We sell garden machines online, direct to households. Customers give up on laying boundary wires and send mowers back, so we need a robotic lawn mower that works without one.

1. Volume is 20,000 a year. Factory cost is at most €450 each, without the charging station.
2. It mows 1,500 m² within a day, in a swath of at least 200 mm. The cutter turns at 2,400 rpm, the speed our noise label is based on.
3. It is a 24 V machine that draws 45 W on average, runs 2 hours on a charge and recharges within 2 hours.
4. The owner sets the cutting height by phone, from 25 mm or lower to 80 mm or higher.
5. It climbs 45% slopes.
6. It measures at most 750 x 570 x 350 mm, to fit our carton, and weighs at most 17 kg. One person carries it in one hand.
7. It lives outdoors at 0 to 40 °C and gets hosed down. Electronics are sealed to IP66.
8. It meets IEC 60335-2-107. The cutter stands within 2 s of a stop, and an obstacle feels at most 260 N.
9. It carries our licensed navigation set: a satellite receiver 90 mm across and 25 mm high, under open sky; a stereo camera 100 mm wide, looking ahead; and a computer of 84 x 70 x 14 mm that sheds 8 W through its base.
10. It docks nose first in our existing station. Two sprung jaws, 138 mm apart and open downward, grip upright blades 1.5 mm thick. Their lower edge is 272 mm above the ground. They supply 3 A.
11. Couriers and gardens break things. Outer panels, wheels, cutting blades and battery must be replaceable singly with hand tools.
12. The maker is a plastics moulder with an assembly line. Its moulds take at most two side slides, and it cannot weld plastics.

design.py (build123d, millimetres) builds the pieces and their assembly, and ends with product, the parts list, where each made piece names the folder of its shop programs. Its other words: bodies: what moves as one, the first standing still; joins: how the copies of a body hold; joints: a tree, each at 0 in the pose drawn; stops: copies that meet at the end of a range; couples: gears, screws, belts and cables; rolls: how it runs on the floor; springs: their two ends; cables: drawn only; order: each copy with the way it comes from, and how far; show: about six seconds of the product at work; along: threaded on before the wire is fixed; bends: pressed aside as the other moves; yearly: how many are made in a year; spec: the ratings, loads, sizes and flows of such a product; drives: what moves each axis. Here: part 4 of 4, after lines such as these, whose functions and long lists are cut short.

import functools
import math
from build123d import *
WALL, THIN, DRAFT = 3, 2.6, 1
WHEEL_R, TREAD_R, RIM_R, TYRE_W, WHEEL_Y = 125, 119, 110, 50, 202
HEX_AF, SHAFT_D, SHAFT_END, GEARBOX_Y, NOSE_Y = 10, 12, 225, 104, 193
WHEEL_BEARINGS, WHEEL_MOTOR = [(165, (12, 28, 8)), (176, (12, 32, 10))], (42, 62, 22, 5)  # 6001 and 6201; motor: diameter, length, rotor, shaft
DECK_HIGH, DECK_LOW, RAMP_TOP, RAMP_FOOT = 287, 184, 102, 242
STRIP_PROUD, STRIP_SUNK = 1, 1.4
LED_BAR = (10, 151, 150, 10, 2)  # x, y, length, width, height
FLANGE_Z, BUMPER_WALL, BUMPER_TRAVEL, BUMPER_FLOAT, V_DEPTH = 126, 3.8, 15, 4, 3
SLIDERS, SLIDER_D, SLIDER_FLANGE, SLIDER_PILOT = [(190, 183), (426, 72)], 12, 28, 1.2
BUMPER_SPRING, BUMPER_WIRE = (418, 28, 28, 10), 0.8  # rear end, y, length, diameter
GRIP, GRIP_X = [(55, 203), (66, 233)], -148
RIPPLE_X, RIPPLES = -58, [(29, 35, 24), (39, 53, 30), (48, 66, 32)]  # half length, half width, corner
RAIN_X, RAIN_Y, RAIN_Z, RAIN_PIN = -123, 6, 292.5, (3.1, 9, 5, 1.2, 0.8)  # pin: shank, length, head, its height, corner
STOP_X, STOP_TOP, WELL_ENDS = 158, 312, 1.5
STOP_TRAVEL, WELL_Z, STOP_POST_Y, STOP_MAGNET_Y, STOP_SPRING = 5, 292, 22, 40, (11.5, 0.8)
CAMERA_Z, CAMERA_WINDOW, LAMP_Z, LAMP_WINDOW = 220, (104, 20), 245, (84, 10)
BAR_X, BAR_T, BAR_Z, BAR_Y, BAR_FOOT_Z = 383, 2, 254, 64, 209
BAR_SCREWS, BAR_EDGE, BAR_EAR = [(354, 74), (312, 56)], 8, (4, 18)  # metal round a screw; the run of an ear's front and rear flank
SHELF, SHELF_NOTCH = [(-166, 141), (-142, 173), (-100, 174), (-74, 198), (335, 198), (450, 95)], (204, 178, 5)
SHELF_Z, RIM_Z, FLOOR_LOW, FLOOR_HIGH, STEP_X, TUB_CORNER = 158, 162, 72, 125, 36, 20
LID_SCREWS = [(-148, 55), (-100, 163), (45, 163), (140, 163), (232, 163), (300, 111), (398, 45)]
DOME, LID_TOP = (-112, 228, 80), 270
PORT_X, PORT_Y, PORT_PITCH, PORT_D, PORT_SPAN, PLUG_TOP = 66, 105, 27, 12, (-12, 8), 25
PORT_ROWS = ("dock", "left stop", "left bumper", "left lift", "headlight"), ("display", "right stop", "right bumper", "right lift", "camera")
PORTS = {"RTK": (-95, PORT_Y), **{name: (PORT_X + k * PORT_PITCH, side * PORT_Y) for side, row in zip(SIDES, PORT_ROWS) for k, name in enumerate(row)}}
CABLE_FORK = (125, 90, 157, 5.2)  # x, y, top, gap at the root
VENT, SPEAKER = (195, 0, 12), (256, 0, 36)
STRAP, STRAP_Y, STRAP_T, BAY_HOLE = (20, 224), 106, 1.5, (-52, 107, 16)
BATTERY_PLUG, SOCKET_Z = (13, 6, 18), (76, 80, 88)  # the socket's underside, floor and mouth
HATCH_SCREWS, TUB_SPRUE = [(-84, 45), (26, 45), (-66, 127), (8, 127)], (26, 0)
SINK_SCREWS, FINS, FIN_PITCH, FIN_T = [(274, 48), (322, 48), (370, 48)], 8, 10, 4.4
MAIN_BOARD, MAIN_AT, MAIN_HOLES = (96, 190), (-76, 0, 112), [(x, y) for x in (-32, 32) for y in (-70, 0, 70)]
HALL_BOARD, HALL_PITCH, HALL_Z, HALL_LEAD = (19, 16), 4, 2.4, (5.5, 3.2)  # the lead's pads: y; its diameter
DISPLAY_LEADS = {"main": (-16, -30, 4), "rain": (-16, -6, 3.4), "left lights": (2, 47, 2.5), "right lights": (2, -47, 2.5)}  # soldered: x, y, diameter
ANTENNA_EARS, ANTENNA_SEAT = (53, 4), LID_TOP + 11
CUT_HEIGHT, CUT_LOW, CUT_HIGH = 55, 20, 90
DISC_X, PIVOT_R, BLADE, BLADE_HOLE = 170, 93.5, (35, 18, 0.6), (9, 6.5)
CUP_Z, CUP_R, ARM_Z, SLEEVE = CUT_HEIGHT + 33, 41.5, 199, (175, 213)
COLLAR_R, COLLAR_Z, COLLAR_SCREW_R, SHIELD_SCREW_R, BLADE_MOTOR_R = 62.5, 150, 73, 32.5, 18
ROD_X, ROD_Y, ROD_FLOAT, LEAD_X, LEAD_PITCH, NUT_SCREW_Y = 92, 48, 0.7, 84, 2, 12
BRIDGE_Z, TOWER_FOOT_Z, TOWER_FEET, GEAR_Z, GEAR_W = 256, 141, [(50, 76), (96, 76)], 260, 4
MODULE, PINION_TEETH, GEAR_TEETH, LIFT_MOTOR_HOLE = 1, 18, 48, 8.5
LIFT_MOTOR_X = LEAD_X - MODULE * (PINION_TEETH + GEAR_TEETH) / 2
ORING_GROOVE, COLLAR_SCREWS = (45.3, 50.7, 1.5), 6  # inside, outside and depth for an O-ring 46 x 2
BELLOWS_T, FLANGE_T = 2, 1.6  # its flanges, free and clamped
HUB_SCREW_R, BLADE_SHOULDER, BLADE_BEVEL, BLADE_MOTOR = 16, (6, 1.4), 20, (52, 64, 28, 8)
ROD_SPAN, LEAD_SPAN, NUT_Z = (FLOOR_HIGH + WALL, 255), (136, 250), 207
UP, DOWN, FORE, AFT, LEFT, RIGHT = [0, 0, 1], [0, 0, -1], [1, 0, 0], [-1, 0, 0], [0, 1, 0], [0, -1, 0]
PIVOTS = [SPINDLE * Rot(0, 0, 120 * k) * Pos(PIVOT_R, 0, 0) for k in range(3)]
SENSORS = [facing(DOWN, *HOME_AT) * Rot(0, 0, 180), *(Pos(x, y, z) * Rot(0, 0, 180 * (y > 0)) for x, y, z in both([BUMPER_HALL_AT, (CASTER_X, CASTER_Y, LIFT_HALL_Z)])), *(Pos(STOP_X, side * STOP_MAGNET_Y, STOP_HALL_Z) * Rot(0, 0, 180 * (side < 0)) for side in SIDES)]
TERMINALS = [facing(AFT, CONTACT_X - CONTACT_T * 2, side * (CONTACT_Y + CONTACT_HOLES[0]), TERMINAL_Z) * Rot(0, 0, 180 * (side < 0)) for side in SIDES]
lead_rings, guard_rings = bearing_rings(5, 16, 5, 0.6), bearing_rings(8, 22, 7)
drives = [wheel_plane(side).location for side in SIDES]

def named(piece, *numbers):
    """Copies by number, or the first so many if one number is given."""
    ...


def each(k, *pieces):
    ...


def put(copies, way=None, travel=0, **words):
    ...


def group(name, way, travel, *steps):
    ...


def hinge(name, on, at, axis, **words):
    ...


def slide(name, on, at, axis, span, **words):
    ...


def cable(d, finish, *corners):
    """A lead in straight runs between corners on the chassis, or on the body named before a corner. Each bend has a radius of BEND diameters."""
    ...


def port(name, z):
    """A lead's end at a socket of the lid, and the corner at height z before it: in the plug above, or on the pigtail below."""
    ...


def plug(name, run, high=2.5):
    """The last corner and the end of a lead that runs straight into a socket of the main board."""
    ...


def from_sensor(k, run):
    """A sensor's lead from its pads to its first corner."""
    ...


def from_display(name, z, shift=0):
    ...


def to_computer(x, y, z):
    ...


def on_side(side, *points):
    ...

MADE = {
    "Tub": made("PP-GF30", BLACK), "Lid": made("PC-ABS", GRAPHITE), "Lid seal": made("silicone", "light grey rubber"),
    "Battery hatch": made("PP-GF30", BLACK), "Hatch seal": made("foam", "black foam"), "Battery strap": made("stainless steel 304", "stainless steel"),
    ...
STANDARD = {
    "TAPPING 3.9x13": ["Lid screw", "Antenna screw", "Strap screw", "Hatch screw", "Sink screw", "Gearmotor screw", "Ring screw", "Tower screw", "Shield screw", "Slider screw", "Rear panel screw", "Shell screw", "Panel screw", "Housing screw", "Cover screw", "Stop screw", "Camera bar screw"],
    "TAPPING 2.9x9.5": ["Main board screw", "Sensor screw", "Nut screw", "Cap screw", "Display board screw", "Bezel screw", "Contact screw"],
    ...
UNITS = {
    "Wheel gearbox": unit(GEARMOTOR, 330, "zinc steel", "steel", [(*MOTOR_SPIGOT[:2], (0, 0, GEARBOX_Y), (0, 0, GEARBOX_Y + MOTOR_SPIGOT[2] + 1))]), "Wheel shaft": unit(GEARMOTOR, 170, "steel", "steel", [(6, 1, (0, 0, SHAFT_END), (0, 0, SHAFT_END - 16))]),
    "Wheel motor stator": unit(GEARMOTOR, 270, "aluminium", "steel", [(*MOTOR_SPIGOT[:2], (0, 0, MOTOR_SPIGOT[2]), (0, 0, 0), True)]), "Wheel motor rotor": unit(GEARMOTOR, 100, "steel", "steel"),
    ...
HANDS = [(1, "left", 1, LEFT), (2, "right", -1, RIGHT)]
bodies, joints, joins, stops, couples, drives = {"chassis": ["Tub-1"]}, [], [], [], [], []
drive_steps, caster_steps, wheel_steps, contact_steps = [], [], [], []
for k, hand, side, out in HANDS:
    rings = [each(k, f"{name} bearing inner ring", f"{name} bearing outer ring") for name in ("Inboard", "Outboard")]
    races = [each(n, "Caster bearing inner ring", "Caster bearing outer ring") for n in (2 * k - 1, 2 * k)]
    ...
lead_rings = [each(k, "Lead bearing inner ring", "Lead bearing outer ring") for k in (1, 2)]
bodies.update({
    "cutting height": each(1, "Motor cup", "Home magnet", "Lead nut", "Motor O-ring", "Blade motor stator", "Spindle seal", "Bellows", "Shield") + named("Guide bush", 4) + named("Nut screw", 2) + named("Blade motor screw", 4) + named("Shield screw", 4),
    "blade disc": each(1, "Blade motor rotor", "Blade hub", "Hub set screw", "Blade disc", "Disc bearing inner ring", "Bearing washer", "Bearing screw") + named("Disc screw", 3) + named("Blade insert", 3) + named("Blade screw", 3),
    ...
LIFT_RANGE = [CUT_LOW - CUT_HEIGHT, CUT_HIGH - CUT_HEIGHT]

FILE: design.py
joints += [
    slide("cutting height", "chassis", (ROD_X, ROD_Y, ARM_Z), UP, LIFT_RANGE), hinge("blade disc", "cutting height", (DISC_X, 0, CUP_Z + 8), UP),
    *(hinge(f"blade {k + 1}", "blade disc", place.position, UP, slack=True) for k, place in enumerate(PIVOTS)), hinge("protective disc", "blade disc", (DISC_X, 0, CUT_HEIGHT + 4), UP),
    hinge("lead screw", "chassis", (LEAD_X, 0, LEAD_SPAN[1]), UP), hinge("lift pinion", "chassis", (LIFT_MOTOR_X, 0, BRIDGE_Z - 4), UP),
    slide("bumper", "chassis", (*SLIDERS[0], FLANGE_Z), FORE, [-BUMPER_TRAVEL, 0]), slide("stop button", "chassis", (STOP_X, STOP_POST_Y, WELL_Z), UP, [-STOP_TRAVEL, 0])]
stops += [{"joint": joint, "at": at, "between": pair} for joint, at, pair in (
    ("cutting height", LIFT_RANGE[0], ["Guide bush-2", "Tub-1"]), ("cutting height", LIFT_RANGE[1], ["Guide bush-1", "Lift tower-1"]), ("bumper", 0, ["Bumper-1", "Bumper slider-1"]), ("bumper", -BUMPER_TRAVEL, ["Bumper-1", "Bumper slider-1"]),
    ("stop button", 0, ["Stop bar-1", "Upper housing-1"]), ("stop button", -STOP_TRAVEL, ["Stop button-1", "Upper housing-1"]))]
couples += [{"follows": "lead screw", "drive": "cutting height", "ratio": -360 / LEAD_PITCH, "between": ["Lead screw-1", "Lead nut-1"], "unit": True},
            {"follows": "lift pinion", "drive": "lead screw", "ratio": -GEAR_TEETH / PINION_TEETH, "between": ["Lift pinion-1", "Lift gear-1"]}]
drives += [{"joint": "blade disc", "by": ["Blade motor stator-1", "Blade motor rotor-1"], "rated": 0.2, "peak": 0.4, "speed": 14400, "brake": False},
           {"joint": "cutting height", "by": ["Lift motor-1", "Lift motor shaft-1"], "rated": 100, "peak": 200, "speed": 3.5, "brake": False}]
joins += [[bush, "Motor cup-1", "press"] for bush in named("Guide bush", 4)] + [[insert, "Blade disc-1", "press"] for insert in named("Blade insert", 3)]
joins += [[inner, "Lead screw-1", "press"] for inner, _ in lead_rings] + [[*each(k, "Sensor resin", piece), "glue"] for k in range(1, len(SENSORS) + 1) for piece in ("Sensor case", "Hall board")]
joins += [[*each(1, a, b), how] for a, b, how in (
    ("Membrane vent", "Lid", "snap"), ("Speaker", "Lid", "glue"), ("Home magnet", "Motor cup", "glue"), ("Keypad", "Control panel", "glue"), ("Battery plug", "Battery", "press"), ("Spindle seal", "Blade motor stator", "press"),
    ("Lift gear", "Lead screw", "press"), ("Gear clip", "Lead screw", "snap"), ("Lift pinion", "Lift motor shaft", "press"), ("Disc bearing outer ring", "Protective disc", "press"),
    ("Display window", "Control panel", "glue"), ("LCD", "Display board", "solder"), ("Display resin", "Control panel", "glue"), ("Camera window", "Camera bezel", "glue"), ("Headlight lens", "Camera bezel", "glue"), ("Headlight trim", "Camera bezel", "glue"))]


def sensor(k, way, travel):
    """A sensor is potted aside, and screwed on from that side."""
    mouth = DOWN if k == 1 else UP
    return [*group(f"sensor {k}", way, travel, put(f"Sensor case-{k}"), put(f"Hall board-{k}", mouth, 10), put(f"Sensor resin-{k}", in_place="poured")), put(named("Sensor screw", 2 * k - 1, 2 * k), way, 15)]


# Leads inside the tub are plugged as each unit goes in; those from the lid reach while it is held 100 over the rim. They have no step, nor has the thread lock of the blade screws
order = [
    put("Tub-1"), put(named("Caster bush", 1, 3), UP, 20), put(named("Caster bush", 2, 4), DOWN, 20), *sensor(1, UP, 30),
    put("Bellows-1", UP, 90), put("Bellows ring-1", UP, 30), put(named("Ring screw", COLLAR_SCREWS), UP, 25), put(named("Guide rod", 2), UP, 40),
    *group("cutter", UP, 190, put("Motor cup-1"), put(named("Guide bush", 1, 3), UP, 20), put(named("Guide bush", 2, 4), DOWN, 20), put("Home magnet-1", DOWN, 10), put("Motor O-ring-1", UP, 130),
           group("blade motor", UP, 150, put(each(1, "Blade motor stator", "Blade motor rotor")), put("Spindle seal-1", DOWN, 30)), put(named("Blade motor screw", 4), DOWN, 15),
           put(each(1, "Lead screw", "Lead nut"), UP, 90), put(named("Nut screw", 2), UP, 15), put(lead_rings[0], DOWN, 12), put(lead_rings[1], UP, 22)),
    *group("tower", UP, 130, put("Lift tower-1"), put(each(1, "Lift motor", "Lift motor shaft"), DOWN, 130), put(named("Lift motor screw", 2), UP, 12)),
    put(named("Tower screw", 4), UP, 30), put("Lift gear-1", UP, 15), put("Gear clip-1", AFT, 12), put("Lift pinion-1", UP, 15), *drive_steps,
    put("Main board-1", UP, 60), put(named("Main board screw", 6), UP, 35), put("Sink seal-1", DOWN, 15),
    *group("computer", DOWN, 40, put("Heat sink-1"), put("Vision computer-1", UP, 15), put(named("Computer screw", 4), UP, 20)), put(named("Sink screw", 2 * len(SINK_SCREWS)), DOWN, 20),
    put("Lid seal-1", UP, 120),
    *group("lid", UP, 130, put("Lid-1"), put(named("Socket O-ring", len(PORTS)) + each(1, "Membrane vent", "Speaker"), UP, 15), put(named("Lid socket", len(PORTS)), UP, 20), put(named("Socket nut", len(PORTS)), DOWN, 15),
           put(named("Radio antenna", 2), DOWN, 120), put("RTK antenna-1", UP, 25), put(named("Antenna screw", ANTENNA_EARS[1]), UP, 20)),
    put(named("Lid screw", 2 * len(LID_SCREWS)), UP, 20),
    *group("battery", DOWN, 70, put("Battery-1"), put("Battery plug-1", UP, 15)), put("Battery strap-1", DOWN, 20), put(named("Strap screw", 2), DOWN, 25),
    put("Hatch seal-1", DOWN, 15), put("Battery hatch-1", DOWN, 25), put(named("Hatch screw", 2 * len(HATCH_SCREWS)), DOWN, 20),
    put("Rear panel-1", AFT, 80), put(named("Rear panel screw", 1, 2), FORE, 15), put(named("Rear panel screw", 3, 4), DOWN, 20), *sensor(2, DOWN, 25), *sensor(3, DOWN, 25),
    *group("bumper", DOWN, 110, put("Bumper-1"), put(named("Bumper magnet", 2) + named("Bumper spring", 2) + named("Bumper buffer", 2), UP, 30)), put(named("Bumper slider", 4), DOWN, 15), put(named("Slider screw", 4), DOWN, 20),
    *caster_steps, *sensor(4, UP, 20), *sensor(5, UP, 20),
    *group("top", UP, 180, put("Upper housing-1"), put("Top cover-1", UP, 120), put(named("Cover screw", 4), DOWN, 20), sensor(6, DOWN, 15), sensor(7, DOWN, 15),
           group("stop button", UP, 35, put("Stop button-1"), put(named("Stop spring", 2), DOWN, 30)), group("stop bar", DOWN, 20, put("Stop bar-1"), put(named("Stop magnet", 2), UP, 10)), put(named("Stop screw", 2), DOWN, 25),
           group("head", FORE, 70, put("Camera bezel-1"), put(each(1, "Camera window", "Headlight lens"), FORE, 15), put("Headlight trim-1", FORE, 15), contact_steps, put(named("Contact screw", 4), AFT, 15),
                 group("camera", AFT, 60, put("Camera bar-1"), put(each(1, "Stereo camera", "LED headlight"), FORE, 15), put(named("Camera screw", 4), AFT, 10)), put(named("Bezel screw", 4), AFT, 15)),
           put(named("Camera bar screw", 2 * len(BAR_SCREWS)), DOWN, 20),
           group("panel", AFT, 260, put("Control panel-1"), put(["Display window-1", *named("Rain pin", 2)], UP, 20), put("Keypad-1", DOWN, 25), group("display", DOWN, 25, put("Display board-1"), put("LCD-1", UP, 10)),
                 put(named("Display board screw", 4), DOWN, 15), put("Display resin-1", in_place="poured")),
           group("shell", DOWN, 140, put("Body shell-1"), put(each(1, "Left light strip", "Right light strip"), UP, 15), put(named("LED bar", 2), DOWN, 15)),
           put(named("Panel screw", 4), DOWN, 20), put(named("Housing screw", 6), DOWN, 90), put(named("Cover screw", 5, 6), DOWN, 20)),
    put(named("Shell screw", 8), DOWN, 120),
    *(put(f"Lead plug-{k}", path=[[0, 0, 9], [0, math.copysign(35, y), 0], [10 - x, 0, 0], [0, math.copysign(120, y), 0]]) for k, (x, y) in enumerate(PORTS.values(), 1)),
    put("Blade hub-1", DOWN, 40), put("Hub set screw-1", path=[[20, 0, 0], [0, 0, -85]]), put("Shield-1", DOWN, 50), put(named("Shield screw", 4), DOWN, 35),
    *group("disc", DOWN, 35, put("Blade disc-1"), put(named("Blade insert", 3), DOWN, 15), put(named("Blade", 3), DOWN, 10), put(named("Blade screw", 3), DOWN, 15)), put(named("Disc screw", 3), DOWN, 25),
    *group("protective disc", DOWN, 25, put("Protective disc-1"), put(each(1, "Disc bearing inner ring", "Disc bearing outer ring"), DOWN, 20)), put("Bearing washer-1", DOWN, 15), put("Bearing screw-1", DOWN, 20), put("Bearing cap-1", DOWN, 12), put(named("Cap screw", 3), DOWN, 15),
    *wheel_steps]

# Rails: 24 V, 14 A from the battery through a 15 A fuse and the main switch, a FET that the power key turns on and the controller holds on.
# Switched off, nothing is fed, the blade's bridge included. 5 V, 2 A from a TPS5430. 3.3 V, 0.3 A from an AMS1117. The sensors have 5 V behind a 0.2 A fuse of their own.
# Charge: 3 A from the two contacts through a diode, a shunt and a FET, which the controller opens when the pack is full or its thermistor (third lead) reads under 0 or over 45 C.
# Wheel motors and blade motor (1.7 and 2.5 A, 4.2 and 5 A at peak): one MCT8316Z each (8 A, 0.14 ohm hot, under 1 W at the rated current); phases and Hall lines in one lead to a Micro-Fit plug.
# The controller holds the wheels to 0.22 m/s, ramps them at 0.5 m/s2, and shorts their motors within 5 ms of the bumper's signal. Lift motor and its encoder: a DRV8871 that holds it to 0.32 A, 200 N at the nut; one lead to a PH plug. No axis has a brake of its own.
# Stop (one at each end of the button), lift, bumper and home: potted sensors with two switches each, on leads of their own. Low is "run", and the pull-ups are on the main board.
# Through gates, either stop sensor, both lift sensors or the tilt sensor short the windings of all four motors. The second channels go to the controller,
# which also stops the blades when one caster drops or the tail is raised faster than a lawn does it, and drops the main switch if a motor runs on.
# The blade motor's windings are shorted by three FETs of their own, which spare its bridge the braking current.
# Vision computer: 24 V and a serial line. It feeds the camera, the headlight, the speaker and the radio antennas. RTK receiver: 5 V and a serial line.
# Display board: 5 V, a serial line and the power key's wake line. It reads the keys and the rain pins, and drives the LCD and the LED bars.
SHEATH, GREY, BEND, SENSOR_LEAD = "black rubber", "grey plastic", 3.3, HALL_LEAD[1]
ON_FLOOR, OVER_MOTORS, ON_LID, OVER_PLUGS, OVER_DOME = 134, 152, 169, 206, 275  # heights at which the leads run
PORT_LEADS = {"dock": 4, "display": DISPLAY_LEADS["main"][2], "camera": 4, "headlight": 2.5}  # diameters other than a sensor's
(battery_x, battery_y), (fork_x, fork_y, fork_z, _) = plug("battery", 0)[0][:2], CABLE_FORK
cables = [
    # Inside the tub
    *(cable(d, colour, *((BAY_HOLE[0] + x, y, z) for y, z in ((BAY_HOLE[1], SOCKET_Z[1] + BATTERY_PLUG[2]), (BAY_HOLE[1], 146), (40, 146), (40, 190))), (battery_x + x, battery_y, 190), (battery_x + x, battery_y, 128))
      for d, colour, x in ((2.5, "red plastic", -3.5), (1.6, "white plastic", 0), (2.5, "black plastic", 3.5))),
    cable(6, SHEATH, *(("cutting height", p) for p in ((DISC_X, 14, CUP_Z + WALL + BLADE_MOTOR[1]), (DISC_X, 14, 222), (215, -28, 222))),
          (215, -64, 176), (160, -68, 163), (141, -fork_y, fork_z - 4), (10, -fork_y, fork_z - 4), (10, -48, fork_z - 4), (10, -48, 205), *plug("blade", 81.4, 10)),
    cable(4, GREY, (LIFT_MOTOR_X, 0, 191), (LIFT_MOTOR_X, 0, ON_FLOOR), (22, 6, ON_FLOOR), *plug("lift", 24)),
    cable(SENSOR_LEAD, GREY, *from_sensor(0, 18), (54, 48, ON_FLOOR), (26, 24, ON_FLOOR), *plug("home", 28)),
    cable(4, SHEATH, *to_computer(288, -12, 154)[::-1], (258, -52, 146), (200, -99, ON_FLOOR), (48, -99, ON_FLOOR), (20, -99, OVER_MOTORS), (-50, -99, OVER_MOTORS), *plug("computer", 28.4, 10)),
    cable(SENSOR_LEAD, GREY, *port("RTK", 136)[::-1], (-95, 60, 136), (-95, 60, 190), *plug("RTK", 70.4, 6)),
    cable(2, GREY, (*SPEAKER[:2], RIM_Z + WALL), (*SPEAKER[:2], 132), (250, 58, 132), (266, 62, 146), (270, 36, 147), *to_computer(288, 12, 147)),
    # Outside it. The leads from the top reach while it is held 150 over its seat
    cable(SENSOR_LEAD, SHEATH, (RIPPLE_X, 45, OVER_DOME), (RIPPLE_X, 94, OVER_DOME), *port("RTK", 230)),
    cable(PORT_LEADS["display"], SHEATH, *from_display("main", OVER_DOME - 1), (37, -94, OVER_DOME - 1), (-62, -96, 244), (-62, -PORT_Y, OVER_PLUGS), *port("display", OVER_PLUGS)),
    *(cable(d, SHEATH, (BAR_X + BAR_T, 0, z), (x, 0, z), *on_side(side, (x - 14, 14, ON_LID), (378, 26, ON_LID), (362, 68, ON_LID), (250, 80, ON_LID), (216, PORT_Y, ON_LID), (203, PORT_Y, OVER_PLUGS - 1)), *port(name, OVER_PLUGS - 1))
      for name, side, x, z in (("camera", -1, 346, CAMERA_Z), ("headlight", 1, 338, LAMP_Z - 4)) for d in [PORT_LEADS[name]])]
for k, hand, side, _ in HANDS:
    row, (dock_x, _), (notch_x, notch_y, _) = PORT_ROWS[k - 1], PORTS["dock"], SHELF_NOTCH
    terminal, shift = (TERMINALS[k - 1] * Pos(0, 11, 1.9)).position, 1.4 * side
    cables += [cable(PORT_LEADS.get(name, SENSOR_LEAD), GREY, *port(name, ON_FLOOR)[::-1], *on_side(side, (PORTS[name][0] - 18, lane, ON_FLOOR), *([(44, lane, ON_FLOOR)] if n else []), (20, lane, OVER_MOTORS), (-20, lane, OVER_MOTORS), (-50, lane, 116.1)),
                     *plug(name, lane - MAIN_BOARD[1] / 2)) for n, (name, lane) in enumerate(zip(row, (121, 126, 131, 136)))]
    cables += [
        cable(PORT_LEADS[row[-1]], GREY, *port(row[-1], ON_FLOOR)[::-1], *on_side(side, (200, 128, ON_FLOOR), (232, 128, ON_FLOOR), (292, 74, 141)), *to_computer(305, side * 22, 155)),
        cable(6, SHEATH, *on_side(side, (0, GEARBOX_Y - WHEEL_MOTOR[1], WHEEL_R + 12), (0, 20, WHEEL_R + 12), (0, 20, 190)), *plug(f"{hand} wheel", 66.4, 10)),
        cable(1.4, SHEATH, *on_side(side, (200, 60, LID_TOP - WALL - 0.8), (220, 60, LID_TOP - WALL - 0.8), (221, 60, 157), (250, 84, 157), (296, 44, 158.5), (330, 44, 152)), *to_computer(330, side * 22, 152)),
        cable(SENSOR_LEAD, SHEATH, *from_sensor(k, 17), *on_side(side, (notch_x, notch_y - 15, 144), (notch_x, notch_y, 153), (notch_x, notch_y, 192), (150, 140, OVER_PLUGS + 6)), *port(f"{hand} bumper", OVER_PLUGS + 6)),
        cable(SENSOR_LEAD, SHEATH, *from_sensor(k + 2, 17), *on_side(side, (320, 98, 176), (240, 126, 176), (200, 126, 176), (176, 126, OVER_PLUGS)), *port(f"{hand} lift", OVER_PLUGS)),
        cable(SENSOR_LEAD, SHEATH, *from_sensor(k + 4, 37.5), *on_side(side, (STOP_X, 83, 222), (30, 86, 222), (30, 112, 222)), *port(f"{hand} stop", 222)),
        cable(2.5, GREY, *from_display(f"{hand} lights", OVER_DOME), *on_side(side, (55, LED_BAR[1], OVER_DOME), (55, LED_BAR[1], DECK_HIGH - STRIP_SUNK - LED_BAR[4]))),
        cable(1.6, GREY, *from_display("rain", OVER_DOME, 0.85 * side), (12 - side, side - 6, OVER_DOME), (-12 - side, side - 62, OVER_DOME), (side - 100, side - 62, OVER_DOME), (RAIN_X + 3 * side, -30, OVER_DOME), *((RAIN_X, side * RAIN_Y, z) for z in (OVER_DOME, RAIN_Z - RAIN_PIN[1]))),
        cable(2.5, "red plastic" if side > 0 else "black plastic", tuple(terminal), tuple(terminal + Vector(0, side * 12, 0)), *on_side(side, (352, 100, 215), (322, 40, 205)),
              *((x + shift, y + shift, ON_LID + 3.3) for x, y in ((296, 44), (270, 90), (232, 140), (100, 140))), *((x - shift, y + shift, z) for x, y, z in ((dock_x + 12, 134, OVER_PLUGS), *port("dock", OVER_PLUGS))))]

spring_x, spring_y, spring_l, spring_d = BUMPER_SPRING
product = {
    "name": "Robotic lawn mower",
    "yearly": 20000,
    "pieces": {**{name: {"folder": name.lower().replace(" ", "_"), **words} for name, words in MADE.items()}, **{name: {"bought": size, **({"finish": "stainless steel"} if size.startswith(("ISO", "DIN", "TAPPING")) else {})} for size, names in STANDARD.items() for name in names}, **UNITS},
    "bodies": bodies, "joints": joints, "joins": joins, "stops": stops, "couples": couples, "drives": drives,
    "rolls": {"along": FORE, "wheels": [[f"{hand} {wheel}", f"{tyre}-{k}"] for wheel, tyre in (("wheel", "Tyre"), ("caster wheel", "Caster tyre")) for k, hand, *_ in HANDS]},
    "springs": [{"copy": f"Bumper spring-{k}", "from": ["chassis", [spring_x, side * spring_y, FLANGE_Z + spring_d / 2]], "to": ["bumper", [spring_x + spring_l, side * spring_y, FLANGE_Z + spring_d / 2]]} for k, _, side, _ in HANDS]
    + [{"copy": f"Stop spring-{k}", "from": ["chassis", [STOP_X, side * STOP_POST_Y, WELL_Z]], "to": ["stop button", [STOP_X, side * STOP_POST_Y, STOP_TOP - THIN]]} for k, _, side, _ in HANDS]
    + [{"copy": "Bellows-1", "from": ["cutting height", [DISC_X, 0, CUP_Z - BELLOWS_T]], "to": ["chassis", [DISC_X, 0, COLLAR_Z + BELLOWS_T]]}],
    "bends": [[buffer, "Tub-1"] for buffer in named("Bumper buffer", 2)],
    "cables": cables,
    "order": order,
    "show": [{"move": {"cutting height": 30}, "seconds": 1}, {"move": {"cutting height": -25, "blade disc": -1080}, "seconds": 1.5}, {"move": {"roll": 600, "blade disc": -4320}, "seconds": 3, "steady": True},
             {"move": {"bumper": -BUMPER_TRAVEL, "blade disc": -4680}, "seconds": 0.4}, {"move": {"roll": 500, "bumper": 0, "stop button": -STOP_TRAVEL}, "seconds": 1}, {"move": {"stop button": 0}, "seconds": 0.3}],
    "spec": {"size": [670, 510, 310], "grams": 15000, "volts": 24, "watts": 45, "run_hours": 2, "ip": 66, "use": "outdoor, wet", "celsius": [0, 40], "rpm": 2400,
             # Its whole weight on the handle, as it is lifted and as it hangs nose down, and the hardest knock that the standard for such mowers allows on the bumper
             "loads": [{"on": "Rear panel-1", "newtons": 150, "way": UP, "at": [-158, 0, GRIP[1][1]]}, {"on": "Rear panel-1", "newtons": 150, "way": [-0.95, 0, 0.31], "at": [GRIP_X, 0, 248]},
                       {"on": "Bumper-1", "newtons": 260, "way": AFT, "at": [492, 0, 90]}]},
}
